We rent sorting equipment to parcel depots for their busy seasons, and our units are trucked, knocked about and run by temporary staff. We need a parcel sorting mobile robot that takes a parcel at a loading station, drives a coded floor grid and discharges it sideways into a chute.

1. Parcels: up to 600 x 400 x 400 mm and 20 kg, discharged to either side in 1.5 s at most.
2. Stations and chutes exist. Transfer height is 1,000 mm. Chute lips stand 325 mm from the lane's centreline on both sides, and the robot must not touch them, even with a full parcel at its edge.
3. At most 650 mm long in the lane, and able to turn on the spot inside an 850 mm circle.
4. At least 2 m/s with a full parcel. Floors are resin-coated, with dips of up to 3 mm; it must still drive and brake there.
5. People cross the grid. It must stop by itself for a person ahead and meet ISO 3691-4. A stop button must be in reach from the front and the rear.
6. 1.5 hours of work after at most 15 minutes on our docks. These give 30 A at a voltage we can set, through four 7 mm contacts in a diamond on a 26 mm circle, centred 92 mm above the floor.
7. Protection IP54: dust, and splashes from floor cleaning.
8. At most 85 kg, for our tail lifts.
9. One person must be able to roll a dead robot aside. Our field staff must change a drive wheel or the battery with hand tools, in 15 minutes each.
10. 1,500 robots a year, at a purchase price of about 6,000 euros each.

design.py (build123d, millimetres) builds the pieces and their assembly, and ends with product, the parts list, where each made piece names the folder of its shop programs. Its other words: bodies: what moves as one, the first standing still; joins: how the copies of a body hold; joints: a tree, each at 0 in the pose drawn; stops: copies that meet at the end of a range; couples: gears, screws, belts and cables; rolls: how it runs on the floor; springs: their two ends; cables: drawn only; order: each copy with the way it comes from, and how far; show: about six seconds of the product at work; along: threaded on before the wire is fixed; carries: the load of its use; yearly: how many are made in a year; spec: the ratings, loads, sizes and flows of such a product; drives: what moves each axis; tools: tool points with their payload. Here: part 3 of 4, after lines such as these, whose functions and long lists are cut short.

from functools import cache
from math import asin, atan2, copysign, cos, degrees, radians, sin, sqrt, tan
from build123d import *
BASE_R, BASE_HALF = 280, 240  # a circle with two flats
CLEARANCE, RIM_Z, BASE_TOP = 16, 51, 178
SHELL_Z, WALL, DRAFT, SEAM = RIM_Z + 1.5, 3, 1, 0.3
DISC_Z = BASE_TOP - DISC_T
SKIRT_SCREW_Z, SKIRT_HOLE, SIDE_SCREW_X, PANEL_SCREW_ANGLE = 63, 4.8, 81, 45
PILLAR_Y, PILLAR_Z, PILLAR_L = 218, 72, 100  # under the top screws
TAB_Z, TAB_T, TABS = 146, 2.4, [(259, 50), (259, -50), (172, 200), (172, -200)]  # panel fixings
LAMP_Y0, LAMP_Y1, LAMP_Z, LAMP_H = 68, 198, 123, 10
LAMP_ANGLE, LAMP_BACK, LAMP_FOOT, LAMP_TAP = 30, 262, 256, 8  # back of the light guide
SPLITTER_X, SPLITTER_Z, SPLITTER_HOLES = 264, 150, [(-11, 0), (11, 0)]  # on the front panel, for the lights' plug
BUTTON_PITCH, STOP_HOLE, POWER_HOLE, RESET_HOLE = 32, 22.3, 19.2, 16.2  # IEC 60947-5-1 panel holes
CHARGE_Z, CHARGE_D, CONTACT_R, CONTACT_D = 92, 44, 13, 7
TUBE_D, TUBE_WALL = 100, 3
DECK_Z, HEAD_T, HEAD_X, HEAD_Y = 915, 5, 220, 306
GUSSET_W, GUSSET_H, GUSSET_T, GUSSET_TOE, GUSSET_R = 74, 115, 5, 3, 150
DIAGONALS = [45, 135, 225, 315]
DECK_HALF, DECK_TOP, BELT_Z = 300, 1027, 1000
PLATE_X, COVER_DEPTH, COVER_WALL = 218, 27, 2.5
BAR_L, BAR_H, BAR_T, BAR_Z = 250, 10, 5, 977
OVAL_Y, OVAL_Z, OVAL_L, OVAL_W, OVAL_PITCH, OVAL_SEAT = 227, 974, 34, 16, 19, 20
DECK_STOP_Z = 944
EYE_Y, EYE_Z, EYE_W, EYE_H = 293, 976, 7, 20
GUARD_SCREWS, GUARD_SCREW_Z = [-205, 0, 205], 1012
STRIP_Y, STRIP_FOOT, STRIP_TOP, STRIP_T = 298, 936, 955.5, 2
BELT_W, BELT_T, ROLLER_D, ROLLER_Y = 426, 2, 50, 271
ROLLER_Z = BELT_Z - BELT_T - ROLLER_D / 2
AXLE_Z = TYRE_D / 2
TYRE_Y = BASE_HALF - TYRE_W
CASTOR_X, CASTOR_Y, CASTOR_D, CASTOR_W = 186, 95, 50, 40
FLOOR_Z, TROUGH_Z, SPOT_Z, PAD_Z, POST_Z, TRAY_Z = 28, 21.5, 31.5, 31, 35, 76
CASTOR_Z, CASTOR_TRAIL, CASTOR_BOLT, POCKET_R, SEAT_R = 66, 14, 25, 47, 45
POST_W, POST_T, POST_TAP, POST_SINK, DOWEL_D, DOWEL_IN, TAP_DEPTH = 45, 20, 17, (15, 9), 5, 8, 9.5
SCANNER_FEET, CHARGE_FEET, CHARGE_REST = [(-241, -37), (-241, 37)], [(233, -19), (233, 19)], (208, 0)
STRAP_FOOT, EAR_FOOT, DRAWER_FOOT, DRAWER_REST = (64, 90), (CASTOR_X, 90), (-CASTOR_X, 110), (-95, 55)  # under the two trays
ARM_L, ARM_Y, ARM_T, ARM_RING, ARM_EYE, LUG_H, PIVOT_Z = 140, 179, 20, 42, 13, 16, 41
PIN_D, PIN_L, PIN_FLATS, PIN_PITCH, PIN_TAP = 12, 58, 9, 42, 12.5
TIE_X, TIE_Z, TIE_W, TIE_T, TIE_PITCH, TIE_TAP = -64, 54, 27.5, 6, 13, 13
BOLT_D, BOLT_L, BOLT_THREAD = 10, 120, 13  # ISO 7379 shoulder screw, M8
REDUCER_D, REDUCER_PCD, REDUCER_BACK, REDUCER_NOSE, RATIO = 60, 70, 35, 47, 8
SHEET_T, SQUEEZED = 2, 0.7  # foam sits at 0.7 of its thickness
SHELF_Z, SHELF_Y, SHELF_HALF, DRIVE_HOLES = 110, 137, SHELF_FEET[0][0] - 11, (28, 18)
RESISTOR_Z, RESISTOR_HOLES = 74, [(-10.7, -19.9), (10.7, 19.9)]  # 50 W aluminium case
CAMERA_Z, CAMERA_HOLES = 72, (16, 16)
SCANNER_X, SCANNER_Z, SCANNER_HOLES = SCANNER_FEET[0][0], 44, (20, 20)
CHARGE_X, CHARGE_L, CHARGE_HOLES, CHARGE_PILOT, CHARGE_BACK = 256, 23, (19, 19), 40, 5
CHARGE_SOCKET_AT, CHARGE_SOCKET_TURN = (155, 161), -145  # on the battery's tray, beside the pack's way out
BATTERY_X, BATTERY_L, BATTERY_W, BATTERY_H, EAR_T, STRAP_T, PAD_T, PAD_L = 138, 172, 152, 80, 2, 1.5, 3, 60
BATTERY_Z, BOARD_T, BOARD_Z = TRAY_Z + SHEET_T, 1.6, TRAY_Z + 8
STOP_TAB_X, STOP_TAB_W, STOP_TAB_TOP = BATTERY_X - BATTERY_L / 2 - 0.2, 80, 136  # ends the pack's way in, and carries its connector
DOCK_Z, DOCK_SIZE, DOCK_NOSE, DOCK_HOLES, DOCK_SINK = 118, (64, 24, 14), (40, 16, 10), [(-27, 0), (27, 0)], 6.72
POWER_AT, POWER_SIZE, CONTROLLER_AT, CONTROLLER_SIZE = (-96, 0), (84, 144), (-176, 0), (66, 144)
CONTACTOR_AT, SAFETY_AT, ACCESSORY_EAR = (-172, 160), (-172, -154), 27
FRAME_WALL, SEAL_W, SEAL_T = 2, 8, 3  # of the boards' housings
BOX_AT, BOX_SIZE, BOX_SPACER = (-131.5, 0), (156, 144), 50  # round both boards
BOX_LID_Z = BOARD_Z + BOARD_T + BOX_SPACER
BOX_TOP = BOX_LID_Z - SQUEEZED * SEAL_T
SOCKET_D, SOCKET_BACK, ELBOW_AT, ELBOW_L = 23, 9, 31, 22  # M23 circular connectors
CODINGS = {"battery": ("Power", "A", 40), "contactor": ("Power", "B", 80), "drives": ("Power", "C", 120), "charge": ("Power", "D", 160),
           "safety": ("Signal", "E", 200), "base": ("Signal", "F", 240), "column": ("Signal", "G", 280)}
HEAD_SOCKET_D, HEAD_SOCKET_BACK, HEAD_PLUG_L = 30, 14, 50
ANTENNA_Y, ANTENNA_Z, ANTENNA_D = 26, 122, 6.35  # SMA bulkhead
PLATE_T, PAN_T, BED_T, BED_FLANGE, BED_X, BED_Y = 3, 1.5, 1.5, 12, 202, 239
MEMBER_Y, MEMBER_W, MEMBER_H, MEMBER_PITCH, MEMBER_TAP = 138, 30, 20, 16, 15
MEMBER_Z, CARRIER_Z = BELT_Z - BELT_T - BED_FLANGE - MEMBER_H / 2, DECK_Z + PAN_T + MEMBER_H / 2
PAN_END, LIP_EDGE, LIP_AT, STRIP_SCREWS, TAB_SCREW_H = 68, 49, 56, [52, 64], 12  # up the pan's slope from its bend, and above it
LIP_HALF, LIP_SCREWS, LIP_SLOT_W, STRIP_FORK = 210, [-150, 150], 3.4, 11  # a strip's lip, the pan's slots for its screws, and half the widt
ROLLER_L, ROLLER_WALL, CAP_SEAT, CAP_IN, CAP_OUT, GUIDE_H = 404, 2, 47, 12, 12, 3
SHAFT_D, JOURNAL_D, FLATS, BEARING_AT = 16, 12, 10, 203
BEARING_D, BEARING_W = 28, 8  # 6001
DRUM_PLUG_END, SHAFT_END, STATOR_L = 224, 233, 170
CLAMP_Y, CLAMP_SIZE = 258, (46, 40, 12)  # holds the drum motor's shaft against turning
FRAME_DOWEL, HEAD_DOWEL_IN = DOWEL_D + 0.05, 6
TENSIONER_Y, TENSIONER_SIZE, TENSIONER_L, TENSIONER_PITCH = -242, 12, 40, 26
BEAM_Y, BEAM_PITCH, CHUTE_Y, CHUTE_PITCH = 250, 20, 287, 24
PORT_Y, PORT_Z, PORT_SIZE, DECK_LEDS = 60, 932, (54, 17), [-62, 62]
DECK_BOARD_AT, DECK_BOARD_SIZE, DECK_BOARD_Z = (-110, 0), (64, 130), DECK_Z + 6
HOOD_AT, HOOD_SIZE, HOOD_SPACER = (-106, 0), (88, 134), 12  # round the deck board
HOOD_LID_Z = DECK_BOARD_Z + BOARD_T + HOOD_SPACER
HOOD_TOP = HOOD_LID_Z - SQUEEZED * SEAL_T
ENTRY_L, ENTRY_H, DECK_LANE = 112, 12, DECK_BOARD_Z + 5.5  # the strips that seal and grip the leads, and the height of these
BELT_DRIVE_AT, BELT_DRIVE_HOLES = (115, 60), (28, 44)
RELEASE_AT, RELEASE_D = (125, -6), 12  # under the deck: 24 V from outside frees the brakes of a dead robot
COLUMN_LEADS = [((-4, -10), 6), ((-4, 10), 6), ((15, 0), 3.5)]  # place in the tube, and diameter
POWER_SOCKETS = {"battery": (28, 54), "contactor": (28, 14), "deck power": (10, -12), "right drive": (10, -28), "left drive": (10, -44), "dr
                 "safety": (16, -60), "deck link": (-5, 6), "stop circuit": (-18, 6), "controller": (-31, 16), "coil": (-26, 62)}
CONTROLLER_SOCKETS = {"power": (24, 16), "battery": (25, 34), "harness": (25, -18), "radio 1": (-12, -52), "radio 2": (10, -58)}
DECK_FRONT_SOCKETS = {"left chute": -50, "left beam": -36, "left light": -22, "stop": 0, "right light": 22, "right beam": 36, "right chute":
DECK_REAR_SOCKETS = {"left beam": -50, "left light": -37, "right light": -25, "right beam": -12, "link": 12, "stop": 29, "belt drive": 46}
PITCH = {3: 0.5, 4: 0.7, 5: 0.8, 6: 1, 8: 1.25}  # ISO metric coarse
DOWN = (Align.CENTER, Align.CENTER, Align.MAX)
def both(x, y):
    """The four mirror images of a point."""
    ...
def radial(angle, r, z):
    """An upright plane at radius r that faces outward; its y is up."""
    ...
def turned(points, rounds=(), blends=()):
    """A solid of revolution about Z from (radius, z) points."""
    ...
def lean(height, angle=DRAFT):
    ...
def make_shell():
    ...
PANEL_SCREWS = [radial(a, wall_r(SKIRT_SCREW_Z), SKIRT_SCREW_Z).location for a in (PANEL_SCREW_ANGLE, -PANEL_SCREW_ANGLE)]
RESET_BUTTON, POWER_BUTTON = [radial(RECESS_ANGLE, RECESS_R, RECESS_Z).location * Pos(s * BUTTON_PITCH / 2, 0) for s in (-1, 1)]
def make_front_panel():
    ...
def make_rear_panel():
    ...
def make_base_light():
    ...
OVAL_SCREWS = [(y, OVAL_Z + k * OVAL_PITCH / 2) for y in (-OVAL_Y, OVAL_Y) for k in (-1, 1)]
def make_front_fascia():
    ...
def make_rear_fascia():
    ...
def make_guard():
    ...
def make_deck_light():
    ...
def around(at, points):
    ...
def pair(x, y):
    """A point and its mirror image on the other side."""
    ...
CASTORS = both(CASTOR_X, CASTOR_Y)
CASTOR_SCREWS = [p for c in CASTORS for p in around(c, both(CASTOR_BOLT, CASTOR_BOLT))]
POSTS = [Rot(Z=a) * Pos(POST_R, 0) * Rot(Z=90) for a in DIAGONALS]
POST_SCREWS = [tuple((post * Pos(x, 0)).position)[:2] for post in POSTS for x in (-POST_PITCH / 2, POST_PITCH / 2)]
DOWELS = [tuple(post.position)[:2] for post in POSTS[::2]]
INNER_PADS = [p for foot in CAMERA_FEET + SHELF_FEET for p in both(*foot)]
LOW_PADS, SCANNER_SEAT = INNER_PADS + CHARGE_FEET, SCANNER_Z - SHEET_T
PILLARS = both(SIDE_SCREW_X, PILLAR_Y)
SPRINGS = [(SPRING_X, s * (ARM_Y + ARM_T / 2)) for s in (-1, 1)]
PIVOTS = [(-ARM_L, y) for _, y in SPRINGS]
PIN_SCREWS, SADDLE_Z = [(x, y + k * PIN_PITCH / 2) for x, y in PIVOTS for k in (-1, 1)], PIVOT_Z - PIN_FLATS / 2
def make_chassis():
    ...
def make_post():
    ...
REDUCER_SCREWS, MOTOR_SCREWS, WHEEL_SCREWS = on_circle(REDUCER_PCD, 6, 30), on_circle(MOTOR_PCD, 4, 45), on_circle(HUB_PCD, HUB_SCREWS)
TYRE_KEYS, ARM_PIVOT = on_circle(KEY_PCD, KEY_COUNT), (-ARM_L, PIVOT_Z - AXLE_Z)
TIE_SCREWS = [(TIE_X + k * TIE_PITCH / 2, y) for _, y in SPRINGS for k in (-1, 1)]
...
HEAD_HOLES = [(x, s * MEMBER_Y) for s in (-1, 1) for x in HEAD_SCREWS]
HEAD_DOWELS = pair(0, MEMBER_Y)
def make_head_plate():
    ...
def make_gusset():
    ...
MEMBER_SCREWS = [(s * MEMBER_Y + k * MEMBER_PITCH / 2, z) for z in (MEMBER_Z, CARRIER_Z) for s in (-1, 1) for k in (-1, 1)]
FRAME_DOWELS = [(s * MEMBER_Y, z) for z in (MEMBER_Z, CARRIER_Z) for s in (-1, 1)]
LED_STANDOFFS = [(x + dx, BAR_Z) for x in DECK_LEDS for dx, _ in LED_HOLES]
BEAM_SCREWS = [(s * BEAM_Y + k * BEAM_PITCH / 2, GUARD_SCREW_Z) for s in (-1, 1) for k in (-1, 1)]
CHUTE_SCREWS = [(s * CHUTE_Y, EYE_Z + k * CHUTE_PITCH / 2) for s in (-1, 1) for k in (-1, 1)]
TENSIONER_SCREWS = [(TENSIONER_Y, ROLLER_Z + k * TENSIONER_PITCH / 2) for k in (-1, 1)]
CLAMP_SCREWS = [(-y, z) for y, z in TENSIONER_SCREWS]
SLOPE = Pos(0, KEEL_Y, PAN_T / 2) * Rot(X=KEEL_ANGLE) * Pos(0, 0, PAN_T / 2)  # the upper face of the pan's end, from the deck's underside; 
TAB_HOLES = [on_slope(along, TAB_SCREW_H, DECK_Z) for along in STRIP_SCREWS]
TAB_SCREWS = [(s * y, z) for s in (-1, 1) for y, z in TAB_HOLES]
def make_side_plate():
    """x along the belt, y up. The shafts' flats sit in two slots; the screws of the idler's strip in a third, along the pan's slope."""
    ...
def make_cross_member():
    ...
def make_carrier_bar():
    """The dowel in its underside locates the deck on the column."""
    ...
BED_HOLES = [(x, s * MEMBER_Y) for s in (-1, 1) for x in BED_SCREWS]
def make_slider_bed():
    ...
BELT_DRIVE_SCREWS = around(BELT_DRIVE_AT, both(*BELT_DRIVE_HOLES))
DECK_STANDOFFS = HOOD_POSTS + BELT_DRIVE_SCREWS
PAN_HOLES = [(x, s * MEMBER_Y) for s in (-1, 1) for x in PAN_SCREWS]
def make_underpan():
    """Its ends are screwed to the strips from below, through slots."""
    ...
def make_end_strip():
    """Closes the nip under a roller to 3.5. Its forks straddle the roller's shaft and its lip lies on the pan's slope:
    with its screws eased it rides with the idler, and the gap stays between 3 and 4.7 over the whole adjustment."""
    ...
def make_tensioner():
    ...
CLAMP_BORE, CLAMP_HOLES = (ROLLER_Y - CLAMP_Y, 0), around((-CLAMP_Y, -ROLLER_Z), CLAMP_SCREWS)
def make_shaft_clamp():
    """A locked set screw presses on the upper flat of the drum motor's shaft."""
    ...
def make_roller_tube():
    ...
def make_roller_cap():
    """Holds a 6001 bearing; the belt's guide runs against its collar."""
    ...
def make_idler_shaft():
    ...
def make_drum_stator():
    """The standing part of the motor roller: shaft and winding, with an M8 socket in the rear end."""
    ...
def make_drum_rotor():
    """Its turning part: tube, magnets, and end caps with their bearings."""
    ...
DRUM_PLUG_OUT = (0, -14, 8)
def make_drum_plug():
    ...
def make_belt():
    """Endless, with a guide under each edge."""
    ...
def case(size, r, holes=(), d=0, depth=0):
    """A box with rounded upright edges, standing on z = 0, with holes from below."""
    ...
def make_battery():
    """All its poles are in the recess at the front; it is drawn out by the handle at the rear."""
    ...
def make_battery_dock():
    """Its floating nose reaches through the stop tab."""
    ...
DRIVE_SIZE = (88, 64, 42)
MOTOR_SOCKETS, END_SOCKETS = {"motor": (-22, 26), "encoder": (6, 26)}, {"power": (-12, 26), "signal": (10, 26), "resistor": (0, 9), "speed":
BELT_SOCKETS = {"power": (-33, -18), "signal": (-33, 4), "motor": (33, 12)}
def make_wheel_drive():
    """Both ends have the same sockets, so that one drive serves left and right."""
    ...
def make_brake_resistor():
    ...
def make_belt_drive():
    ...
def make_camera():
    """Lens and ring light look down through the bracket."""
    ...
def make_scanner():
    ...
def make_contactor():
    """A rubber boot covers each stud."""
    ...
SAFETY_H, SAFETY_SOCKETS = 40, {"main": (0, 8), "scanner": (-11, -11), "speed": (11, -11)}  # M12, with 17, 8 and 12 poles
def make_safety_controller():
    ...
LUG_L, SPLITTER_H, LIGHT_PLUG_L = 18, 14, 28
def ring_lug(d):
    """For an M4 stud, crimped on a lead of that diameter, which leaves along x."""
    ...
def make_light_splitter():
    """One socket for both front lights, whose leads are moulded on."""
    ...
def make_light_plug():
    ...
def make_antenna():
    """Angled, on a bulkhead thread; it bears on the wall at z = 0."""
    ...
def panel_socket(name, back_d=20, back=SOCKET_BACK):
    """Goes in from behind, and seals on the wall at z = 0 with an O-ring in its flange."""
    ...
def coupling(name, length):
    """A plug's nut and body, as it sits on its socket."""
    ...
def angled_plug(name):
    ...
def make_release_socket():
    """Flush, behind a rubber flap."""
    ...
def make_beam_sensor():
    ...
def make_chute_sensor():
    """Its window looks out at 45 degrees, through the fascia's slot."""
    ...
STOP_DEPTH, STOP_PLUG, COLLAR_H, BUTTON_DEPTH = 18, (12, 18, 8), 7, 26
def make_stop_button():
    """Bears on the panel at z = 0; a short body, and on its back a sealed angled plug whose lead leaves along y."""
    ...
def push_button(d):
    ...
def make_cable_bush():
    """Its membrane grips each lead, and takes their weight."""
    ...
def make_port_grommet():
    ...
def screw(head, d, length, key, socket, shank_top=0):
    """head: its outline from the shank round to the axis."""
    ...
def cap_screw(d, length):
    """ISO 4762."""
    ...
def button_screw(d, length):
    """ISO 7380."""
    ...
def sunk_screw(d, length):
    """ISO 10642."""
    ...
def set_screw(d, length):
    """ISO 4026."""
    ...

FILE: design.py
def make_spring_bolt():
    """ISO 7379. It is tightened on its shoulder at z = 0, which alone sets the spring's length and the bump stop's gap."""
    r = BOLT_D / 2 - 0.02
    return screw([(r, 0), (r, BOLT_L), (8, BOLT_L), (8, BOLT_L + 6.3), (7.3, BOLT_L + 7), (0, BOLT_L + 7)], 8, BOLT_THREAD, 5, 4.5)


def tapping_screw(d, length):
    r, h = {2.9: (2.75, 2.4), 3.5: (3.3, 2.9)}[d]
    with BuildPart() as part:
        add(turned([(0, -length), (0.1 * d, -length), (d / 2, 0.8 * d - length), (d / 2, 0), (r, 0), (r, 0.58 * h), (0.65 * r, h), (0, h)]))
        with Locations((0, 0, h)):
            Box(r, 0.6, h, mode=Mode.SUBTRACT)
            Box(0.6, r, h, mode=Mode.SUBTRACT)
    return part.part


def nut(d, flats, height):
    with BuildPart() as part:
        with BuildSketch():
            RegularPolygon(flats / 2, 6, major_radius=False)
            Circle(d / 2, mode=Mode.SUBTRACT)
        extrude(amount=height)
    return part.part


def spacer(d, length):
    """Hexagon spacer, male and female."""
    with BuildPart() as part:
        with BuildSketch():
            RegularPolygon({3: 2.75, 4: 4}[d], 6, major_radius=False)
        extrude(amount=length)
        chamfer(part.edges().group_by(Axis.Z)[-1], 0.4)
        Cylinder(d / 2, d + 3, align=DOWN)
        with Locations((0, 0, length)):
            Cylinder(d / 2, 2.5 * d, align=DOWN, mode=Mode.SUBTRACT)
    return part.part


def clinch_nut(d):
    shank, outside, height = {3: (2.1, 3.15, 1.5), 4: (2.7, 3.95, 2), 5: (3.2, 4.35, 2)}[d]
    with BuildPart() as part:
        add(turned([(d / 2, -0.9), (shank, -0.9), (shank, 0), (outside, 0), (outside, height), (d / 2, height)]))
    return part.part


def make_dowel():
    r = DOWEL_D / 2
    with BuildPart() as part:
        add(turned([(0, 0), (r - 0.5, 0), (r, 0.5), (r, 11.5), (r - 0.5, 12), (0, 12)]))
    return part.part


# ================================================================ Places
HERE, FRONT, FLIP = Pos(), Rot(Z=180), Rot(X=180)
ENDS = [HERE, FRONT]  # rear, front
SIDES = [("left", -1), ("right", 1)]
SIGNS = [s for _, s in SIDES]
UNITS = [Plane(origin=(0, s * ARM_Y, AXLE_Z), x_dir=(1, 0, 0), z_dir=(0, s, 0)).location for s in SIGNS]
MOTORS = [unit * Pos(0, 0, -REDUCER_BACK) * Rot(Z=turn) for unit, turn in zip(UNITS, (0, 180))]  # leads on top
REDUCERS = [motor * Pos(0, 0, REDUCER_BACK) for motor in MOTORS]  # the clamp screw is reached from above
WHEELS = [unit * Pos(0, 0, TYRE_Y - ARM_Y) for unit in UNITS]
ARMS = [Plane.XZ.offset(y).location * Pos(0, AXLE_Z) for y in (ARM_Y, -ARM_Y - ARM_T)]
SHELVES = [Pos(0, s * SHELF_Y, PAD_Z) for s in SIGNS]  # both resistors aft, clear of the tie bar
WHEEL_DRIVES = [shelf * Pos(0, 0, SHELF_Z - PAD_Z) * Rot(Z=turn) for shelf, turn in zip(SHELVES, (180, 0))]
RESISTORS = [shelf * RESISTOR for shelf in SHELVES]
CHARGE = Plane.YZ.offset(CHARGE_X).location * Pos(0, CHARGE_Z)
STUDS = [CHARGE * Pos(x, y, -CHARGE_BACK) * FLIP * Rot(Z=turn) for (x, y), turn in zip(CONTACTS, (0, 90, 0, 0))]  # pilot, minus, pilot, plus
LUGS = [stud * Pos(0, 0, STUD_NUT_H) for stud in STUDS]
SPLITTER = FRONT * Plane.YZ.offset(SPLITTER_X).location * Pos(0, SPLITTER_Z) * FLIP
LAMPS = [FRONT * Pos(0, 0, LAMP_Z) * Rot(X=turn) for turn in (0, 180)]
BASE_LEDS = [FRONT * radial(s * LAMP_ANGLE, LAMP_FOOT - BOARD_T, LAMP_Z).location for s in (1, -1)]
COVERS = [end * Plane.YZ.offset(PLATE_X).location for end in ENDS]
PLATES = [Plane.YZ.offset(x).location for x in (PLATE_X, -PLATE_X - PLATE_T)]
DECK_LEDS_AT = [cover * Pos(x, BAR_Z, 8) for cover in COVERS for x in DECK_LEDS]
DECK_STOPS = [cover * Pos(0, DECK_STOP_Z, COVER_DEPTH) for cover in COVERS]
ROLLERS = [Plane.YZ.location * Pos(y, ROLLER_Z) for y in (ROLLER_Y, -ROLLER_Y)]  # drive, idler
IDLER_ENDS = [ROLLERS[1] * turn for turn in (HERE, FLIP)]
CLAMP = PLATES[1] * Pos(CLAMP_Y, ROLLER_Z, -CLAMP_SIZE[2] / 2)
DRUM_PLUG = ROLLERS[0] * Pos(0, 0, DRUM_PLUG_END)
TENSIONERS = [plate * Pos(TENSIONER_Y, ROLLER_Z, z) for plate, z in zip(PLATES, (PLATE_T + TENSIONER_SIZE / 2, -TENSIONER_SIZE / 2))]
GUSSETS = [Pos(0, 0, z) * Rot(Z=a) * Rot(X=turn) * Pos(TUBE_D / 2, 0, -GUSSET_T / 2) for z, turn in ((BASE_TOP, 90), (DECK_Z - HEAD_T, -90)) for a in DIAGONALS]
STRAP = Pos(STRAP_FOOT[0], 0, BATTERY_Z)
PORTS = BOX_SOCKETS | {"charge": Pos(*CHARGE_SOCKET_AT, TRAY_Z) * Rot(Z=CHARGE_SOCKET_TURN)}
SLOPES = [end * Pos(0, 0, DECK_Z) * SLOPE for end in ENDS]
HEAD_PORT, RELEASE_PORT = Pos(0, 0, DECK_Z + PAN_T) * FLIP, Pos(*RELEASE_AT, DECK_Z) * FLIP
ENTRIES = [Pos(HOOD_AT) * radial(angle, HOOD_SIZE[0] / 2 + 1 + lean(HOOD_H - FRAME_WALL), HOOD_TOP).location for angle in (0, 180)]  # rear, front


def at(points, z, turn=HERE, frames=(HERE,)):
    """A place at each point, at that height, in each frame."""
    return [place * Pos(x, y, z) * turn for place in frames for x, y in points]


def copies(shape, places):
    return [place * shape for place in places]


if __name__ == "__main__":
    assembly = Compound(children=[
        HERE * make_chassis(),  # Chassis-1
        *copies(make_castor_plate(), at(CASTORS, 0)),  # Castor plate
        *copies(make_castor_fork(), at(CASTORS, 0)),  # Castor fork
        *copies(make_castor_wheel(), at(around((CASTOR_TRAIL, 0), CASTORS), CASTOR_D / 2, Rot(X=90))),  # Castor wheel
        *copies(cap_screw(6, 12), at(CASTOR_SCREWS, CASTOR_Z - 3, FLIP)),  # Castor screw
        *copies(make_post(), at([(0, 0)], POST_Z, frames=POSTS)),  # Post
        *copies(cap_screw(8, 25), at(POST_SCREWS, CLEARANCE + POST_SINK[1], FLIP)),  # Post screw
        *copies(make_dowel(), at(DOWELS, POST_Z + DOWEL_IN, FLIP) + at(DOWELS, DISC_Z - DOWEL_IN)),  # Dowel
        *copies(spacer(4, PILLAR_L), at(PILLARS, PILLAR_Z)),  # Pillar

        *copies(make_swing_arm(), ARMS),  # Swing arm
        *copies(make_pivot_bush(), [arm * Pos(ARM_PIVOT) * side for arm in ARMS for side in (FLIP, Pos(0, 0, ARM_T))]),  # Pivot bush
        *copies(make_pivot_pin(), at(PIVOTS, PIVOT_Z, Rot(X=90))),  # Pivot pin
        *copies(cap_screw(5, 20), at(PIN_SCREWS, SADDLE_Z + PIN_FLATS)),  # Pin screw
        Pos(TIE_X, 0, TIE_Z) * make_tie_bar(),  # Tie bar-1
        *copies(cap_screw(6, 16), at(TIE_SCREWS, TIE_Z + TIE_T)),  # Tie screw
        *copies(make_spring_seat(), at(SPRINGS, SEAT_Z)),  # Spring seat
        *copies(make_bump_stop(), at(SPRINGS, SEAT_Z + SEAT_H)),  # Bump stop
        *copies(ring(BOLT_D + 0.5, 20, REBOUND_H), at(SPRINGS, SPOT_Z)),  # Rebound stop
        *copies(make_spring(), at(SPRINGS, SPRING_Z)),  # Spring
        *copies(make_spring_cap(), at(SPRINGS, CAP_Z)),  # Spring cap
        *copies(make_spring_bolt(), at(SPRINGS, SPOT_Z)),  # Spring bolt
        *copies(make_reducer_housing(), REDUCERS),  # Reducer housing
        *copies(make_reducer_output(), UNITS),  # Reducer output
        *copies(make_reducer_sun(), REDUCERS),  # Reducer sun
        *copies(cap_screw(4, 12), [reducer * COLLET_SCREW for reducer in REDUCERS]),  # Reducer clamp screw
        *copies(make_reducer_plug(), [reducer * ACCESS for reducer in REDUCERS]),  # Reducer plug
        *copies(ring(32.2, 47, 12), [unit * Pos(0, 0, z) for unit in UNITS for z in (12, 25)]),  # Reducer bearing outer
        *copies(ring(25, 32, 12), [unit * Pos(0, 0, z) for unit in UNITS for z in (12, 25)]),  # Reducer bearing inner
        *copies(cap_screw(5, 25), at(REDUCER_SCREWS, ARM_T, frames=UNITS)),  # Reducer screw
        *copies(make_motor_stator(), MOTORS),  # Motor stator
        *copies(make_motor_rotor(), MOTORS),  # Motor rotor
        *copies(make_motor_brake(), MOTORS),  # Motor brake
        *copies(make_motor_encoder(), MOTORS),  # Motor encoder
        *copies(cap_screw(5, 16), at(MOTOR_SCREWS, -8, FLIP, MOTORS)),  # Motor screw
        *copies(make_wheel_hub(), WHEELS),  # Wheel hub
        *copies(make_tyre(), WHEELS),  # Tyre
        *copies(cap_screw(4, 14), at(WHEEL_SCREWS, HUB_FACE_Z, frames=WHEELS)),  # Wheel screw

        *copies(make_drive_shelf(), SHELVES),  # Drive shelf
        *copies(make_wheel_drive(), WHEEL_DRIVES),  # Wheel drive
        *copies(button_screw(4, 8), at(both(*DRIVE_HOLES), SHELF_Z - PAD_Z - SHEET_T, FLIP, SHELVES)),  # Drive screw
        *copies(make_brake_resistor(), RESISTORS),  # Brake resistor
        *copies(clinch_nut(3), at(RESISTOR_HOLES, -SHEET_T, FLIP, RESISTORS)),  # Resistor nut
        *copies(button_screw(3, 8), at(RESISTOR_HOLES, 2.5, frames=RESISTORS)),  # Resistor screw
        Pos(0, 0, PAD_Z) * make_camera_bracket(),  # Camera bracket-1
        Pos(0, 0, CAMERA_Z) * make_camera(),  # Camera-1
        *copies(cap_screw(3, 8), at(both(*CAMERA_HOLES), CAMERA_Z - SHEET_T, FLIP)),  # Camera screw
        Pos(SCANNER_X, 0, SCANNER_SEAT) * make_scanner_bracket(),  # Scanner bracket-1
        Pos(SCANNER_X, 0, SCANNER_Z) * make_scanner(),  # Scanner-1
        *copies(cap_screw(3, 8), at(around((SCANNER_X, 0), both(*SCANNER_HOLES)), SCANNER_SEAT, FLIP)),  # Scanner screw
        *copies(cap_screw(4, 8), at(INNER_PADS, PAD_Z + SHEET_T) + at(SCANNER_FEET, SCANNER_Z) + at(CHARGE_FEET, PAD_Z + PLATE_T)),  # Bracket screw
        Pos(0, 0, PAD_Z) * make_charge_bracket(),  # Charge bracket-1
        CHARGE * make_charge_block(),  # Charge block-1
        *copies(make_charge_contact(), at(CONTACTS, CHARGE_L, frames=[CHARGE])),  # Charge contact
        *copies(nut(STUD_D, 7, STUD_NUT_H), STUDS + at([(0, 0)], LUG_T, frames=LUGS)),  # Contact nut
        *copies(ring_lug(2.5), LUGS[::2]),  # Pilot lug
        *copies(ring_lug(5), LUGS[1::2]),  # Power lug
        *copies(cap_screw(4, 12), at(both(*CHARGE_HOLES), -PLATE_T, FLIP, [CHARGE])),  # Charge block screw
        Pos(0, 0, TRAY_Z) * make_battery_tray(),  # Battery tray-1
        DOCK * make_battery_dock(),  # Battery dock-1
        *copies(sunk_screw(3, 8), at(DOCK_HOLES, SHEET_T, frames=[DOCK])),  # Dock screw
        Pos(BATTERY_X, 0, BATTERY_Z) * make_battery(),  # Battery-1
        STRAP * make_battery_strap(),  # Battery strap-1
        STRAP * Pos(0, 0, STRAP_H - PAD_T) * case((15, PAD_L, PAD_T), 1),  # Strap pad-1
        Pos(0, 0, TRAY_Z) * make_board_tray(),  # Board tray-1
        *copies(cap_screw(5, 10), at(pair(*STRAP_FOOT), BATTERY_Z + STRAP_T) + at(pair(*DRAWER_FOOT), BATTERY_Z) + at(pair(*EAR_FOOT), BATTERY_Z + EAR_T)),  # Tray screw
        *copies(ring(3, 4.2, 8), at(BASE_STANDOFFS, TRAY_Z)),  # Tray standoff
        Pos(*POWER_AT, BOARD_Z) * make_power_board(),  # Power board-1
        Pos(*CONTROLLER_AT, BOARD_Z) * make_controller_board(),  # Controller board-1
        *copies(button_screw(3, 6), at(BOARD_SCREWS, BOARD_Z + BOARD_T)),  # Board screw
        Pos(*BOX_AT, BATTERY_Z) * make_box_frame(),  # Box frame-1
        *copies(spacer(3, BOX_SPACER), at(BOX_POSTS, BOARD_Z + BOARD_T)),  # Box spacer
        Pos(*BOX_AT, BOX_TOP) * make_box_seal(),  # Box seal-1
        Pos(*BOX_AT, BOX_LID_Z) * make_box_lid(),  # Box lid-1
        *copies(button_screw(3, 6), at(BOX_POSTS, BOX_LID_Z + SHEET_T) + at(HOOD_POSTS, HOOD_LID_Z + SHEET_T)),  # Lid screw
        Pos(*CONTACTOR_AT, BATTERY_Z) * make_contactor(),  # Contactor-1
        Pos(*SAFETY_AT, BATTERY_Z) * make_safety_controller(),  # Safety controller-1
        PORTS["battery"] * panel_socket("battery"),  # Power socket A-1
        PORTS["contactor"] * panel_socket("contactor"),  # Power socket B-1
        PORTS["drives"] * panel_socket("drives"),  # Power socket C-1
        PORTS["charge"] * panel_socket("charge"),  # Power socket D-1
        PORTS["safety"] * panel_socket("safety"),  # Signal socket E-1
        PORTS["base"] * panel_socket("base"),  # Signal socket F-1
        PORTS["column"] * panel_socket("column"),  # Signal socket G-1
        *copies(ring(SOCKET_D, 29, 3), at([(0, 0)], FRAME_WALL, frames=BOX_SOCKETS.values()) + [HEAD_PORT * Pos(0, 0, PAN_T), PORTS["charge"] * Pos(0, 0, SHEET_T)]),  # Socket nut
        PORTS["battery"] * angled_plug("battery"),  # Power plug A-1
        PORTS["contactor"] * angled_plug("contactor"),  # Power plug B-1
        PORTS["drives"] * angled_plug("drives"),  # Power plug C-1
        PORTS["charge"] * angled_plug("charge"),  # Power plug D-1
        PORTS["safety"] * angled_plug("safety"),  # Signal plug E-1
        PORTS["base"] * angled_plug("base"),  # Signal plug F-1
        PORTS["column"] * angled_plug("column"),  # Signal plug G-1
        *copies(make_antenna(), at([(0, 0)], FRAME_WALL, frames=ANTENNAS)),  # Antenna
        *copies(nut(ANTENNA_D, 8, 2), at([(0, 0)], 0, FLIP, ANTENNAS)),  # Antenna nut
        *copies(clinch_nut(4), at(ACCESSORY_SCREWS, TRAY_Z, FLIP)),  # Accessory nut
        *copies(button_screw(4, 10), at(ACCESSORY_SCREWS, BATTERY_Z + 4)),  # Accessory screw

        *copies(make_shell(), ENDS),  # Shell
        HERE * make_rear_panel(),  # Rear panel-1
        FRONT * make_front_panel(),  # Front panel-1
        *copies(tapping_screw(2.9, 9.5), [end * Plane.YZ.offset(x - TAB_T).location * Pos(y, TAB_Z) * FLIP for end in ENDS for x, y in TABS]),  # Panel tab screw
        *copies(button_screw(4, 10), [end * screw for end in ENDS for screw in PANEL_SCREWS]),  # Panel screw
        *copies(button_screw(4, 10), [Plane(origin=(x, y * (BASE_HALF - lean(SKIRT_SCREW_Z - SHELL_Z)), SKIRT_SCREW_Z), z_dir=(0, y, 0)).location for x, y in both(SIDE_SCREW_X, 1)]),  # Shell side screw
        *copies(button_screw(4, 10), at(PILLARS, PILLAR_Z + PILLAR_L + WALL)),  # Shell top screw
        *copies(make_base_light(), LAMPS),  # Base light
        *copies(make_light_board(), BASE_LEDS + DECK_LEDS_AT),  # Light board
        *copies(button_screw(3, 8), at(LED_HOLES, 0, FLIP, BASE_LEDS)),  # Base light screw
        SPLITTER * make_light_splitter(),  # Light splitter-1
        *copies(tapping_screw(2.9, 9.5), at(SPLITTER_HOLES, TAB_T, frames=[SPLITTER])),  # Splitter screw
        SPLITTER * Pos(0, 0, SPLITTER_H) * make_light_plug(),  # Light plug-1
        *copies(make_stop_button(), at([(0, 0)], COLLAR_H, Rot(Z=90), DECK_STOPS)),  # Stop button
        *copies(ring(22, 29, 5), at([(0, 0)], -COVER_WALL, FLIP, DECK_STOPS)),  # Stop button nut
        *copies(ring(STOP_HOLE, 42, COLLAR_H), DECK_STOPS),  # Stop collar
        POWER_BUTTON * push_button(19),  # Power button-1
        POWER_BUTTON * Pos(0, 0, -WALL) * FLIP * nut(19, 22, 3),  # Power button nut-1
        RESET_BUTTON * push_button(16),  # Reset button-1
        RESET_BUTTON * Pos(0, 0, -WALL) * FLIP * nut(16, 19, 3),  # Reset button nut-1

        Pos(0, 0, DISC_Z) * make_foot_disc(),  # Foot disc-1
        Pos(0, 0, BASE_TOP) * make_column_tube(),  # Column tube-1
        Pos(0, 0, DECK_Z - HEAD_T) * make_head_plate(),  # Head plate-1
        *copies(make_gusset(), GUSSETS),  # Gusset
        *copies(button_screw(6, 20), at(POST_SCREWS, BASE_TOP)),  # Foot screw
        *copies(sunk_screw(5, 20), at(HEAD_HOLES, DECK_Z - HEAD_T, FLIP)),  # Head screw
        Pos(0, 0, DISC_Z) * FLIP * make_cable_bush(),  # Cable bush-1
        HEAD_PORT * panel_socket("column", HEAD_SOCKET_D, HEAD_SOCKET_BACK),  # Head socket-1
        HEAD_PORT * coupling("column", HEAD_PLUG_L),  # Head plug-1

        *copies(make_side_plate(), PLATES),  # Side plate
        *copies(make_port_grommet(), at([(s * PORT_Y, PORT_Z) for s in SIGNS], 0, frames=COVERS)),  # Port grommet
        *copies(make_cross_member(), at([(0, s * MEMBER_Y) for s in SIGNS], MEMBER_Z)),  # Cross member
        *copies(make_carrier_bar(), at([(0, s * MEMBER_Y) for s in SIGNS], CARRIER_Z)),  # Carrier bar
        *copies(make_dowel(), at(FRAME_DOWELS, -DOWEL_IN, frames=COVERS) + at(HEAD_DOWELS, DECK_Z + PAN_T + HEAD_DOWEL_IN, FLIP)),  # Frame dowel
        *copies(cap_screw(6, 16), at(MEMBER_SCREWS, PLATE_T, frames=COVERS)),  # Frame screw
        Pos(0, 0, BELT_Z - BELT_T) * make_slider_bed(),  # Slider bed-1
        *copies(ring(4, 7.1, BED_FLANGE), at(BED_HOLES, BELT_Z - BELT_T, FLIP)),  # Bed standoff
        *copies(cap_screw(4, 30), at(BED_HOLES, MEMBER_Z - MEMBER_H / 2, FLIP)),  # Bed screw
        ROLLERS[1] * make_roller_tube(),  # Roller tube-1
        *copies(make_roller_cap(), at([(0, 0)], ROLLER_L / 2, frames=IDLER_ENDS)),  # Roller cap
        *copies(ring(17.3, BEARING_D, BEARING_W), at([(0, 0)], BEARING_AT, frames=IDLER_ENDS)),  # Roller bearing outer
        *copies(ring(JOURNAL_D, 17.1, BEARING_W), at([(0, 0)], BEARING_AT, frames=IDLER_ENDS)),  # Roller bearing inner
        ROLLERS[1] * make_idler_shaft(),  # Idler shaft-1
        ROLLERS[0] * make_drum_stator(),  # Drum stator-1
        ROLLERS[0] * make_drum_rotor(),  # Drum rotor-1
        DRUM_PLUG * make_drum_plug(),  # Drum plug-1
        CLAMP * make_shaft_clamp(),  # Shaft clamp-1
        *copies(clinch_nut(5), at(CLAMP_SCREWS, PLATE_T, frames=PLATES[1:])),  # Clamp nut
        *copies(button_screw(5, 20), at(CLAMP_HOLES, -CLAMP_SIZE[2] / 2, FLIP, [CLAMP])),  # Clamp screw
        CLAMP * Pos(CLAMP_BORE) * Rot(X=-90) * Pos(0, 0, FLATS / 2 + 20) * set_screw(6, 20),  # Stator screw-1
        CLAMP * Pos(CLAMP_BORE) * Rot(X=-90) * Pos(0, 0, CLAMP_SIZE[1] / 2) * nut(6, 10, 3),  # Stator nut-1
        Pos(0, 0, ROLLER_Z) * make_belt(),  # Belt-1
        *copies(make_tensioner(), TENSIONERS),  # Tensioner
        *copies(button_screw(5, 12), at(TENSIONER_SCREWS, 0, FLIP, PLATES[:1]) + at(TENSIONER_SCREWS, PLATE_T, HERE, PLATES[1:])),  # Tensioner screw
        *copies(set_screw(6, 30), [block * Pos(30 + JOURNAL_D / 2 - ROLLER_Y - TENSIONER_Y, 0) * Rot(Y=90) for block in TENSIONERS]),  # Tension screw
        *copies(nut(6, 10, 3), [block * Pos(-TENSIONER_SIZE / 2, 0) * Rot(Y=-90) * Rot(Z=30) for block in TENSIONERS]),  # Tension nut
        *copies(make_end_strip(), at([(0, 0)], DECK_Z, frames=ENDS)),  # End strip
        *copies(clinch_nut(4), [end * Plane.YZ.offset(s * (PLATE_X - STRIP_T)).location * Pos(hole) * (FLIP if s > 0 else HERE) for end in ENDS for s in SIGNS for hole in TAB_HOLES]),  # Strip nut
        *copies(button_screw(4, 8), at(TAB_SCREWS, PLATE_T, frames=COVERS)),  # Strip screw

        Pos(0, 0, DECK_Z) * make_underpan(),  # Underpan-1
        *copies(button_screw(5, 12), at(PAN_HOLES, DECK_Z, FLIP)),  # Pan screw
        *copies(clinch_nut(3), at([(x, LIP_AT) for x in LIP_SCREWS], STRIP_T, frames=SLOPES)),  # Lip nut
        *copies(button_screw(3, 6), at([(x, LIP_AT) for x in LIP_SCREWS], -PAN_T, FLIP, SLOPES)),  # Lip screw
        *copies(ring(3, 4.2, 6), at(DECK_STANDOFFS, DECK_Z)),  # Pan standoff
        Pos(*DECK_BOARD_AT, DECK_BOARD_Z) * make_deck_board(),  # Deck board-1
        Pos(*BELT_DRIVE_AT, DECK_BOARD_Z) * make_belt_drive(),  # Belt drive-1
        *copies(button_screw(3, 6), at(BELT_DRIVE_SCREWS, DECK_BOARD_Z + 2)),  # Belt drive screw
        Pos(*HOOD_AT, DECK_Z + PAN_T) * make_hood_frame(),  # Hood frame-1
        *copies(spacer(3, HOOD_SPACER), at(HOOD_POSTS, DECK_BOARD_Z + BOARD_T)),  # Hood spacer
        ENTRIES[0] * entry_strip(1, DECK_REAR_SOCKETS),  # Rear entry strip-1
        ENTRIES[1] * entry_strip(-1, DECK_FRONT_SOCKETS),  # Front entry strip-1
        Pos(*HOOD_AT, HOOD_TOP) * make_hood_seal(),  # Hood seal-1
        Pos(*HOOD_AT, HOOD_LID_Z) * make_hood_lid(),  # Hood lid-1
        RELEASE_PORT * make_release_socket(),  # Release socket-1
        RELEASE_PORT * Pos(0, 0, -PAN_T) * FLIP * nut(RELEASE_D, 14, 3),  # Release nut-1
        *copies(ring(4, 7.1, OVAL_SEAT), at(OVAL_SCREWS, 0, frames=COVERS)),  # Fascia standoff
        *copies(ring(3, 4.2, 8), at(LED_STANDOFFS, 0, frames=COVERS)),  # Light standoff
        *copies(button_screw(3, 6), at(LED_HOLES, BOARD_T, frames=DECK_LEDS_AT)),  # Deck light screw
        *copies(make_beam_sensor(), at([(s * BEAM_Y, GUARD_SCREW_Z) for s in SIGNS], PLATE_T, frames=COVERS)),  # Beam sensor
        *copies(button_screw(3, 12), at(BEAM_SCREWS, PLATE_T + 9, frames=COVERS)),  # Beam sensor screw
        *copies(make_chute_sensor(), [COVERS[1] * Pos(s * CHUTE_Y, EYE_Z, PLATE_T) * Rot(Z=90 - 90 * s) for s in SIGNS]),  # Chute sensor
        *copies(button_screw(3, 16), at(CHUTE_SCREWS, PLATE_T + 13, frames=COVERS[1:])),  # Chute sensor screw
        COVERS[0] * make_rear_fascia(),  # Rear fascia-1
        COVERS[1] * make_front_fascia(),  # Front fascia-1
        *copies(button_screw(4, 10), at(OVAL_SCREWS, OVAL_SEAT + COVER_WALL, frames=COVERS)),  # Fascia screw
        *copies(make_guard(), COVERS),  # Guard
        *copies(tapping_screw(3.5, 13), at([(x, GUARD_SCREW_Z) for x in GUARD_SCREWS], 0, FLIP, COVERS)),  # Guard screw
        *copies(make_deck_light(), at([(0, BAR_Z)], COVER_DEPTH - BAR_T + 0.3, frames=COVERS)),  # Deck light
    ])


# ================================================================ Harness
LOW_LANE, MID_LANE, HIGH_LANE = 143, 151, 159  # heights at which the leads cross the box's lid
STUD_Z, XT60_PITCH, RADIO_SOCKET, HANG_R, HANG_TURNS = BATTERY_Z + 48, 7.2, (6, 4, 2), 36, 3
BEND = 3.3  # radius, in diameters; the ties that bundle the leads are left out


def cable(d, colour, stations):
    return {"d": d, "finish": f"{colour} rubber", "through": [[body, [round(v, 1) for v in p], [round(v, 3) for v in way]] for body, p, way in stations]}


def lead(d, corners, colour="black"):
    """A fixed cable along straight runs, bent at each corner."""
    corners = [Vector(p) for p in corners]
    ways = [(b - a).normalized() for a, b in zip(corners, corners[1:])]
    stations = [(corners[0], ways[0])]
    for corner, a, b in zip(corners[1:], ways, ways[1:]):
        reach = BEND * d * tan(radians(a.get_angle(b) / 2))
        stations += [(corner - a * reach, a), (corner + b * reach, b)] if reach > 1 else [(corner, (a + b).normalized())]
    stations.append((corners[-1], ways[-1]))
    apart = [s for before, s in zip(stations, stations[1:]) if (s[0] - before[0]).length > 1]
    return cable(d, colour, [("frame", p, way) for p, way in stations[:1] + apart])


def rise(board, socket, z, dy=0):
    """From an upright socket of the power or controller board straight up to z."""
    (x, y), = around(POWER_AT, [POWER_SOCKETS[socket]]) if board == "power" else around(CONTROLLER_AT, [CONTROLLER_SOCKETS[socket]])
    return [(x, y + dy, BOARD_Z + BOARD_T), (x, y + dy, z)]


def from_plug(name, dx, dy, z):
    """Out of an angled plug of the box, straight up to z."""
    mouth = (BOX_SOCKETS[name] * Pos(0, ELBOW_L, ELBOW_AT)).position + Vector(dx, dy)
    return [mouth, (mouth.X, mouth.Y, z)]


def into(place, run):
    """The last straight run, against the place's z, up to its origin."""
    return [(place * Pos(0, 0, run)).position, place.position]


def drive_socket(i, name):
    """On the inner face, or on the front end; the resistor's is on the rear end."""
    length, width, _ = DRIVE_SIZE
    if name in MOTOR_SOCKETS:
        x, z = MOTOR_SOCKETS[name]
        return WHEEL_DRIVES[i] * Pos(x, -width / 2 - 2, z) * Rot(X=90)
    (y, z), end = END_SOCKETS[name], SIGNS[i] if name == "resistor" else -SIGNS[i]
    return WHEEL_DRIVES[i] * Pos(end * (length / 2 + 2), y, z) * Rot(Y=90 * end)


def onto_safety(socket, z, dx=0, dy=0):
    """From z straight down into a socket of the safety controller."""
    (x, y), = around(SAFETY_AT, [SAFETY_SOCKETS[socket]])
    return [(x + dx, y + dy, z), (x + dx, y + dy, BATTERY_Z + SAFETY_H)]


def belt_socket(name):
    x, y = BELT_SOCKETS[name]
    return Plane(origin=(BELT_DRIVE_AT[0] + x + copysign(4, x), BELT_DRIVE_AT[1] + y, DECK_BOARD_Z + 10), z_dir=(x, 0, 0)).location


def from_deck_board(end, name, run=34):
    """Out of a lying socket on the front (-1) or rear (1) edge."""
    x, y = DECK_BOARD_AT[0] + end * DECK_BOARD_SIZE[0] / 2, (DECK_FRONT_SOCKETS if end < 0 else DECK_REAR_SOCKETS)[name]
    return [(x - end * 6, y, DECK_LANE), (x + end * run, y, DECK_LANE)]


def pigtail(d, colour, socket, offset, run, end, *via):
    """From the back of one of the box's sockets, straight at first, and down to its end."""
    return lead(d, [*into(BOX_SOCKETS[socket] * Pos(*offset, -SOCKET_BACK) * FLIP, run)[::-1], *via, *end[::-1]], colour)


def box_leads():
    """Inside the box: the sockets' pigtails, the link between the boards, and the antennas."""
    half, earth = XT60_PITCH / 2, BOARD_SCREWS[4]
    radios = [[Vector(p) + Vector(*RADIO_SOCKET) for p in rise("controller", f"radio {k}", 128)] for k in (1, 2)]
    return [
        pigtail(5, "red", "battery", (-3, 6), 22, rise("power", "battery", 117, -half)), pigtail(5, "black", "battery", (3, 1), 11, rise("power", "battery", 126, half), (-140, 32, 118)),
        pigtail(3, "grey", "battery", (4, -3), 17, rise("controller", "battery", 100)),
        pigtail(5, "red", "contactor", (-6, 3), 23, rise("power", "contactor", 116, half)), pigtail(5, "red", "contactor", (1, 6), 26, rise("power", "contactor", 113, -half)),
        pigtail(3, "black", "contactor", (-5, -4), 16, rise("power", "coil", 129)),
        pigtail(6, "orange", "drives", (1, 6), 20, rise("power", "left drive", 114)), pigtail(6, "orange", "drives", (-2, -1), 16, rise("power", "right drive", 112), (-126, -22, 120)),
        pigtail(3, "yellow", "drives", (-6, 4), 39, rise("power", "drive stop", 112)), pigtail(5, "yellow", "safety", (5, 2), 10, rise("power", "safety", 118), (-150, -34, 118)),
        pigtail(4, "yellow", "base", (-3, -6), 20, rise("power", "stop circuit", 112)), pigtail(4, "grey", "base", (-6, 1), 6, rise("controller", "harness", 102)),
        pigtail(6, "orange", "column", (4, 3), 11, rise("power", "deck power", 112)), pigtail(4, "grey", "column", (-3, 3), 16, rise("power", "deck link", 113)),
        pigtail(2.5, "green", "column", (6, -2), 14, [(*earth, BOARD_Z + BOARD_T + 1.7), (*earth, 107)]),
        lead(3, rise("power", "controller", 100) + rise("controller", "power", 100)[::-1], "grey"),
        *[lead(1.4, [*radio, *into(antenna * Pos(0, 0, FRAME_WALL - 8) * FLIP, 8)]) for radio, antenna in zip(radios, ANTENNAS)]]


def power_leads():
    """Battery and contactor on single cores; the coil; the wheel drives and their resistors."""
    dock_x, dock_top = STOP_TAB_X - SHEET_T - 5, DOCK_Z + DOCK_SIZE[1] / 2
    leads = []
    for d, colour, dx, dy, y, dock_y in ((5, "red", 3, 4, 60, 22), (5, "black", 1, -3, 51, 14), (4, "grey", -5, -3, 43, 6)):
        leads.append(lead(d, [*from_plug("battery", dx, dy, MID_LANE), (-112 + dx, y, MID_LANE), (0, y - 14, MID_LANE), (dock_x, dock_y, MID_LANE), (dock_x, dock_y, dock_top)], colour))
    for s in SIGNS:
        stud = (CONTACTOR_AT[0] + 10 * s, CONTACTOR_AT[1])
        leads.append(lead(5, [*from_plug("contactor", 3.5 * s, -3, LOW_LANE + 3), (*stud, LOW_LANE + 3), (*stud, STUD_Z)], "red"))
    leads.append(lead(3.5, [*from_plug("contactor", 0, 4, LOW_LANE - 4), (CONTACTOR_AT[0] - 3, CONTACTOR_AT[1] - 16, LOW_LANE - 4), (CONTACTOR_AT[0] - 3, CONTACTOR_AT[1] - 16, BATTERY_Z + 36)]))
    left, right = [into(drive_socket(i, "power"), run) for i, run in ((0, 24), (1, 20))]
    leads += [lead(6, [*from_plug("drives", 0, -4, LOW_LANE + 3), (-106, -142, LOW_LANE), *left], "orange"),
              lead(6, [*from_plug("drives", 0, 4, LOW_LANE + 6), (-124, -60, LOW_LANE), (right[0].X, 0, LOW_LANE), (right[0].X, 85, LOW_LANE), *right], "orange")]
    return leads + [lead(3, [*into(drive_socket(i, "resistor"), 10)[::-1], (RESISTORS[i] * Pos(0, 24.5, 10)).position]) for i in (0, 1)]


def charge_leads():
    """The port's own leads run from its lugs to its plug, and come off with it; those of the socket run under the tray to the battery's connector."""
    mouth, dock_x, leads = PORTS["charge"] * Pos(0, ELBOW_L, ELBOW_AT) * Rot(X=-90), STOP_TAB_X - SHEET_T - 4, []
    for lug, d, colour, run, via, (dx, dz) in ((LUGS[0], 2.5, "blue", 25, [], (2, 5)), (LUGS[1], 5, "black", 18, [(244, 28, 56)], (-2, -5)), (LUGS[2], 2.5, "blue", 20, [], (4, -3)), (LUGS[3], 5, "red", 20, [], (-2, 1))):
        barrel = lug * Pos(LUG_L, 0, d / 2 + LUG_T) * Rot(Y=90)
        leads.append(lead(d, [*into(barrel, run)[::-1], *via, (238 - dx, 86 - dx, 96 + dz), *into(mouth * Pos(dx, -dz), 36)], colour))
    for d, colour, dx, z, y in ((3.5, "blue", -5, 55, 22), (5, "red", 0, 50, 14), (5, "black", 6, 44, 6)):
        top = Vector(*CHARGE_SOCKET_AT, TRAY_Z - SOCKET_BACK) + Vector(dx, 0)
        leads.append(lead(d, [top, (top.X, top.Y, z), (84, 146, z), (72, 118, z), (86, 76, z), (86, y, z), (dock_x, y, z), (dock_x, y, DOCK_Z - DOCK_SIZE[1] / 2)], colour))
    return leads


def safety_leads():
    """The safety controller's own: from the box; the scanner's field outputs and field selection; and the speed of both wheels."""
    left, right = [into(drive_socket(i, "speed"), run) for i, run in ((0, 30), (1, 13))]
    return [
        lead(6, [*from_plug("safety", 0, 0, LOW_LANE + 3), *onto_safety("main", LOW_LANE + 3)], "yellow"),
        lead(4, [(SCANNER_X + 9, -25, SCANNER_Z + 28), (SCANNER_X + 9, -46, SCANNER_Z + 28), (-226, -80, 104), (-220, -92, LOW_LANE), *onto_safety("scanner", LOW_LANE)], "yellow"),
        lead(3.5, [*left[::-1], (-120, -170, LOW_LANE - 6), *onto_safety("speed", LOW_LANE - 6, dy=-2)], "yellow"),
        lead(3.5, [*right[::-1], (right[0].X, right[0].Y, LOW_LANE), (right[0].X, -80, LOW_LANE), (-92, -162, LOW_LANE), *onto_safety("speed", LOW_LANE, dy=2)], "yellow")]


def light_leads():
    """The lead to the front cover lies in a loop on the box, 400 long: the cover is drawn right off, and then unplugged. The lights' own leads stay on the panel."""
    plug, loop = SPLITTER * Pos(0, 0, SPLITTER_H + LIGHT_PLUG_L), HIGH_LANE + 5
    leads = [lead(3, [*from_plug("base", 1, 8, HIGH_LANE - 3), (-200, -22, HIGH_LANE - 3), (-150, -22, loop), (-45, -22, loop), (-45, 0, loop), (-150, 0, loop), *into(plug, 24)])]
    for s, board in zip(SIGNS, BASE_LEDS):
        socket, x = into(board * Pos(0, -6, BOARD_T + 2.2) * Rot(X=90), 13), 4 - SPLITTER_X
        leads.append(lead(3, [(x, 3 * s, SPLITTER_Z - 6), (x, 3 * s, 126), (x, 30 * s, 126), (x, 62 * s, socket[0].Z), (-246, 98 * s, socket[0].Z), *socket]))
    return leads


def motor_leads():
    """Each drive feeds the motor of the other side: the long free span takes up the suspension's travel."""
    leads = []
    for i, (side, s) in enumerate(SIDES):
        for d, socket, gland, bow, colour in ((6.5, "motor", BRAKE_GLAND, 4, "orange"), (4.5, "encoder", ENCODER_GLAND, 0, "green")):
            start, end = drive_socket(1 - i, socket).position, (MOTORS[i] * Pos(gland)).position
            leads.append(cable(d, colour, [("frame", start, (0, s, 0)), ("frame", (start.X + s * bow, -s * 10, start.Z - 14), (0, s, 0)),
                                           (f"{side} arm", (end.X, end.Y - s * 26, end.Z + 29), (0, s, 0)), (f"{side} arm", end, (0, 0, -1))]))
    return leads


def signal_leads():
    left, right = [into(drive_socket(i, "signal"), 30) for i in (0, 1)]
    power, reset = [b * FLIP * Pos(0, 0, BUTTON_DEPTH) for b in (POWER_BUTTON, RESET_BUTTON)]
    return [
        lead(4, [*from_plug("base", 4, -5, HIGH_LANE - 5), (-150, -130, HIGH_LANE - 5), (-115, -150, MID_LANE), *left], "grey"),
        lead(4, [*from_plug("base", 6, 4, HIGH_LANE - 7), (-180, -25, LOW_LANE), (right[0].X, 30, LOW_LANE), (right[0].X, 100, LOW_LANE), *right], "grey"),
        lead(4, [*from_plug("base", 7, -1, HIGH_LANE - 7), (-36, -40, MID_LANE), (-36, -14, CAMERA_Z + 50), (-36, -14, CAMERA_Z + 20), (-21, -14, CAMERA_Z + 20)], "grey"),
        lead(4, [*from_plug("base", -3, -2, MID_LANE + 1), (-238, -77, MID_LANE + 1), (-238, -77, 100), (-241, -68, SCANNER_Z + 22), (SCANNER_X, -25, SCANNER_Z + 22)], "grey"),
        # the rear cover's lead lies in a bow, and plugs into its buttons
        lead(4, [*from_plug("base", -4, 4, HIGH_LANE + 1), (-190, -62, HIGH_LANE + 1), (-120, -140, HIGH_LANE), (110, -140, HIGH_LANE), (160, -105, 115), (200, -100, HIGH_LANE), (238, -70, HIGH_LANE), (238, 70, HIGH_LANE),
                 (185, 95, HIGH_LANE), *into(power * Pos(0, 3), 25)]),
        lead(3, into(power * Pos(0, -3), 10)[::-1] + into(reset * Pos(0, -3), 10))]


def column_leads():
    """Belt power; 24 V with CAN, both stop channels, the belt's two STO lines and the brake release; the deck's bonding lead. They hang in a loose helix, which lets the head plug be drawn out."""
    foot, head, leads = BASE_TOP + 10, DECK_Z + PAN_T - HEAD_PLUG_L, []
    for ((x, y), d), (dx, dy), lane, colour in zip(COLUMN_LEADS, ((-2, -6), (-2, 6), (5, 0)), (-10, 12, 1), ("orange", "grey", "green")):
        def hang(t):
            r, a = Vector(x, y).length * (1 - t) + 4.5 * t, atan2(y, x) + radians(360 * HANG_TURNS) * t * t * (3 - 2 * t)
            r += (HANG_R - r) * sin(radians(180 * t)) ** 2
            return Vector(r * cos(a), r * sin(a), foot + (head - foot) * t)

        below = lead(d, [*from_plug("column", dx, dy, HIGH_LANE - 1), (-120, 18 + lane, HIGH_LANE - 1), (-45, y + lane * (d > 4), MID_LANE - 1), (x, y, MID_LANE - 3), (x, y, foot)], colour)
        helix = cable(d, colour, [("frame", hang(k / 20), (hang(k / 20 + 0.001) - hang(k / 20 - 0.001)).normalized()) for k in range(1, 21)])
        leads.append(below | {"through": below["through"] + helix["through"]})
    return leads


def deck_leads():
    """From the head socket; and along the pan, through the side plates' ports, and on behind the fascias."""
    turn_x, low, high, rim = PLATE_X - 20, PORT_Z - 3.5, PORT_Z + 3, HEAD_SOCKET_D / 2
    link, drum, stop_x = from_deck_board(1, "link"), (DRUM_PLUG * Pos(DRUM_PLUG_OUT)).position, STOP_DEPTH + STOP_PLUG[2] / 2 - PLATE_X - COVER_DEPTH - COLLAR_H
    leads = [lead(6, [(-9, link[0][1], DECK_LANE), link[0]], "grey"),
             lead(6, [(9, 12, DECK_LANE), *into(belt_socket("power"), 25)], "orange"),
             lead(3.5, [(14, 5, DECK_LANE), (*BELT_DRIVE_SCREWS[3], DECK_BOARD_Z + 5)], "green"),
             lead(3, [(rim, 0, DECK_LANE), (RELEASE_AT[0] - RELEASE_D / 2, RELEASE_AT[1], DECK_LANE + 2)]),
             lead(4, [*from_deck_board(1, "belt drive"), *into(belt_socket("signal"), 38)], "grey"),
             lead(4, [*from_deck_board(-1, "stop"), (-turn_x, 47, PORT_Z), (stop_x, 47, PORT_Z), (stop_x, 25, DECK_STOP_Z), (stop_x, STOP_PLUG[1] / 2, DECK_STOP_Z)], "yellow"),
             lead(4, [*from_deck_board(1, "stop"), (-26, 26, DECK_LANE + 9), (150, -34, DECK_LANE + 9),  # over the head socket and the other leads
                      (turn_x, -47, PORT_Z), (-stop_x, -47, PORT_Z), (-stop_x, -25, DECK_STOP_Z), (-stop_x, -STOP_PLUG[1] / 2, DECK_STOP_Z)], "yellow"),
             lead(4.5, [*into(belt_socket("motor"), 20)[::-1], (turn_x, 77, low), (drum.X + 5, 77, low), (drum.X + 5, 200, low), (drum.X, drum.Y, 942), drum], "orange")]
    outside = {"light": [(229.7, DECK_LEDS[1], high), (229.7, DECK_LEDS[1], BAR_Z - 6)],
               "beam": [(234, 70, high), (234, 140, 942), (229, 190, 975), (226, 218, GUARD_SCREW_Z), (226, BEAM_Y - 15, GUARD_SCREW_Z)],
               "chute": [(229, 77, PORT_Z), (229, 110, 938), (228, CHUTE_Y, 938), (228, CHUTE_Y, EYE_Z - 16.5)]}
    past_column = {"left light": (-37, 164), "left beam": (-50, 156), "right light": (-31, 164), "right beam": (-26, 156)}  # y, and the x at which it turns
    for end, sockets in ((-1, [name for name in DECK_FRONT_SOCKETS if name != "stop"]), (1, past_column)):
        for socket in sockets:
            side, name = socket.split()
            way = [(end * x, dict(SIDES)[side] * y, z) for x, y, z in [(turn_x, *outside[name][0][1:]), *outside[name]]]
            along = [(x, past_column[socket][0], DECK_LANE) for x in (-22, past_column[socket][1])] if end > 0 else []
            leads.append(lead(3, from_deck_board(end, socket) + along + way))
    return leads


CABLES = box_leads() + power_leads() + charge_leads() + motor_leads() + safety_leads() + signal_leads() + light_leads() + column_leads() + deck_leads()


# ================================================================ The product
def n(name, *numbers):
    return [f"{name}-{k}" for k in numbers]


def run(name, count, block=0):
    """Copies 1 to count of a piece, or the next such run."""
    return n(name, *range(block * count + 1, (block + 1) * count + 1))


def made(name, material, finish):
    return {name: {"folder": name.lower().replace(" ", "_"), "material": material, "finish": finish}}


def bought(name, what, finish, material, grams, threads=()):
    return {name: {"bought": what, "finish": finish, "material": material, "grams": grams, **({"threads": list(threads)} if threads else {})}}


def threads(d, points, z0, z1, male=False, pitch=None):
    return [{"male": male, "d": d, "pitch": pitch or PITCH[d], "from": [x, y, z0], "to": [x, y, z1]} for x, y in points]


def bought_spacer(name, d, length, grams):
    return bought(name, f"hexagon spacer M{d} x {length}, male and female", "zinc steel", "steel", grams, threads(d, [(0, 0)], 0, -d - 3, True) + threads(d, [(0, 0)], length, length - 2.5 * d))


def coded(name, part):
    """The piece that is the socket or the plug of an M23 connection."""
    insert, letter, _ = CODINGS[name]
    return f"{insert} {part} {letter}"


def m23(name):
    insert, letter, angle = CODINGS[name]
    poles = {"Power": "four 30 A and four signal poles", "Signal": "19 poles, three of them 10 A"}[insert]
    return f"M23, {poles}, coding {letter} (keys {angle} degrees apart), IP67"


def put(names, way=None, travel=40):
    return {"put": [names] if isinstance(names, str) else names, **({"from": list(way), "travel": travel} if way else {})}


def group(name, steps, way=None, travel=200):
    """Built aside, then fitted as one."""
    return [{"group": name, "steps": steps}, put("@" + name, way, travel)]


def out(place):
    return [round(v, 4) for v in Plane(place).z_dir]


def back(place):
    return [-v for v in out(place)]


ABOVE, BELOW, AFT, AHEAD = (0, 0, 1), (0, 0, -1), (1, 0, 0), (-1, 0, 0)
SILVER, GREY, BLACK, OPAL = "#c6c7c8 paint", "#9d9d98 paint", "#0e0e10 plastic", "#c4d0ff plastic"
STEEL, SHEET_AL, BAR_AL = "mild steel S235", "aluminium 5052-H32", "aluminium 6061-T6"
SERVO = "brushless servo motor 48 V 400 W, 60 mm flange, 1.27 N m at 3000 rpm, 3.8 N m peak, 4500 rpm at most, IP65, with 24 V holding brake and two-channel magnetic safety encoder"
REDUCER = "planetary wheel reducer 8:1, flange output on two sealed 6005 bearings, 1 kN radial"
DRUM = "gearless motor roller 50 x 404, 48 V 100 W, 2.5 N m at 380 rpm, with Hall sensors and a 12 mm shaft with flats, IP54"
CASTOR = "twin-wheel swivel castor 50 mm, electrically conductive polyurethane (EN 12527, 10 kohm at most), ball swivel, 80 kg"  # leads the belt's static charge from the chassis to the floor
STOP = "emergency stop switch 22 mm, twist to release, two NC contacts 24 V 2 A, short body with angled plug, IP65"
POWER, RESET = "latching push button 19 mm with blue lamp, 24 V, IP65", "push button 16 mm, 24 V, IP65"
SOCKET_THREAD, PLUG_THREAD = threads(SOCKET_D, [(0, 0)], 0, 17, True, 1), threads(SOCKET_D, [(0, 0)], 7, 17, pitch=1)
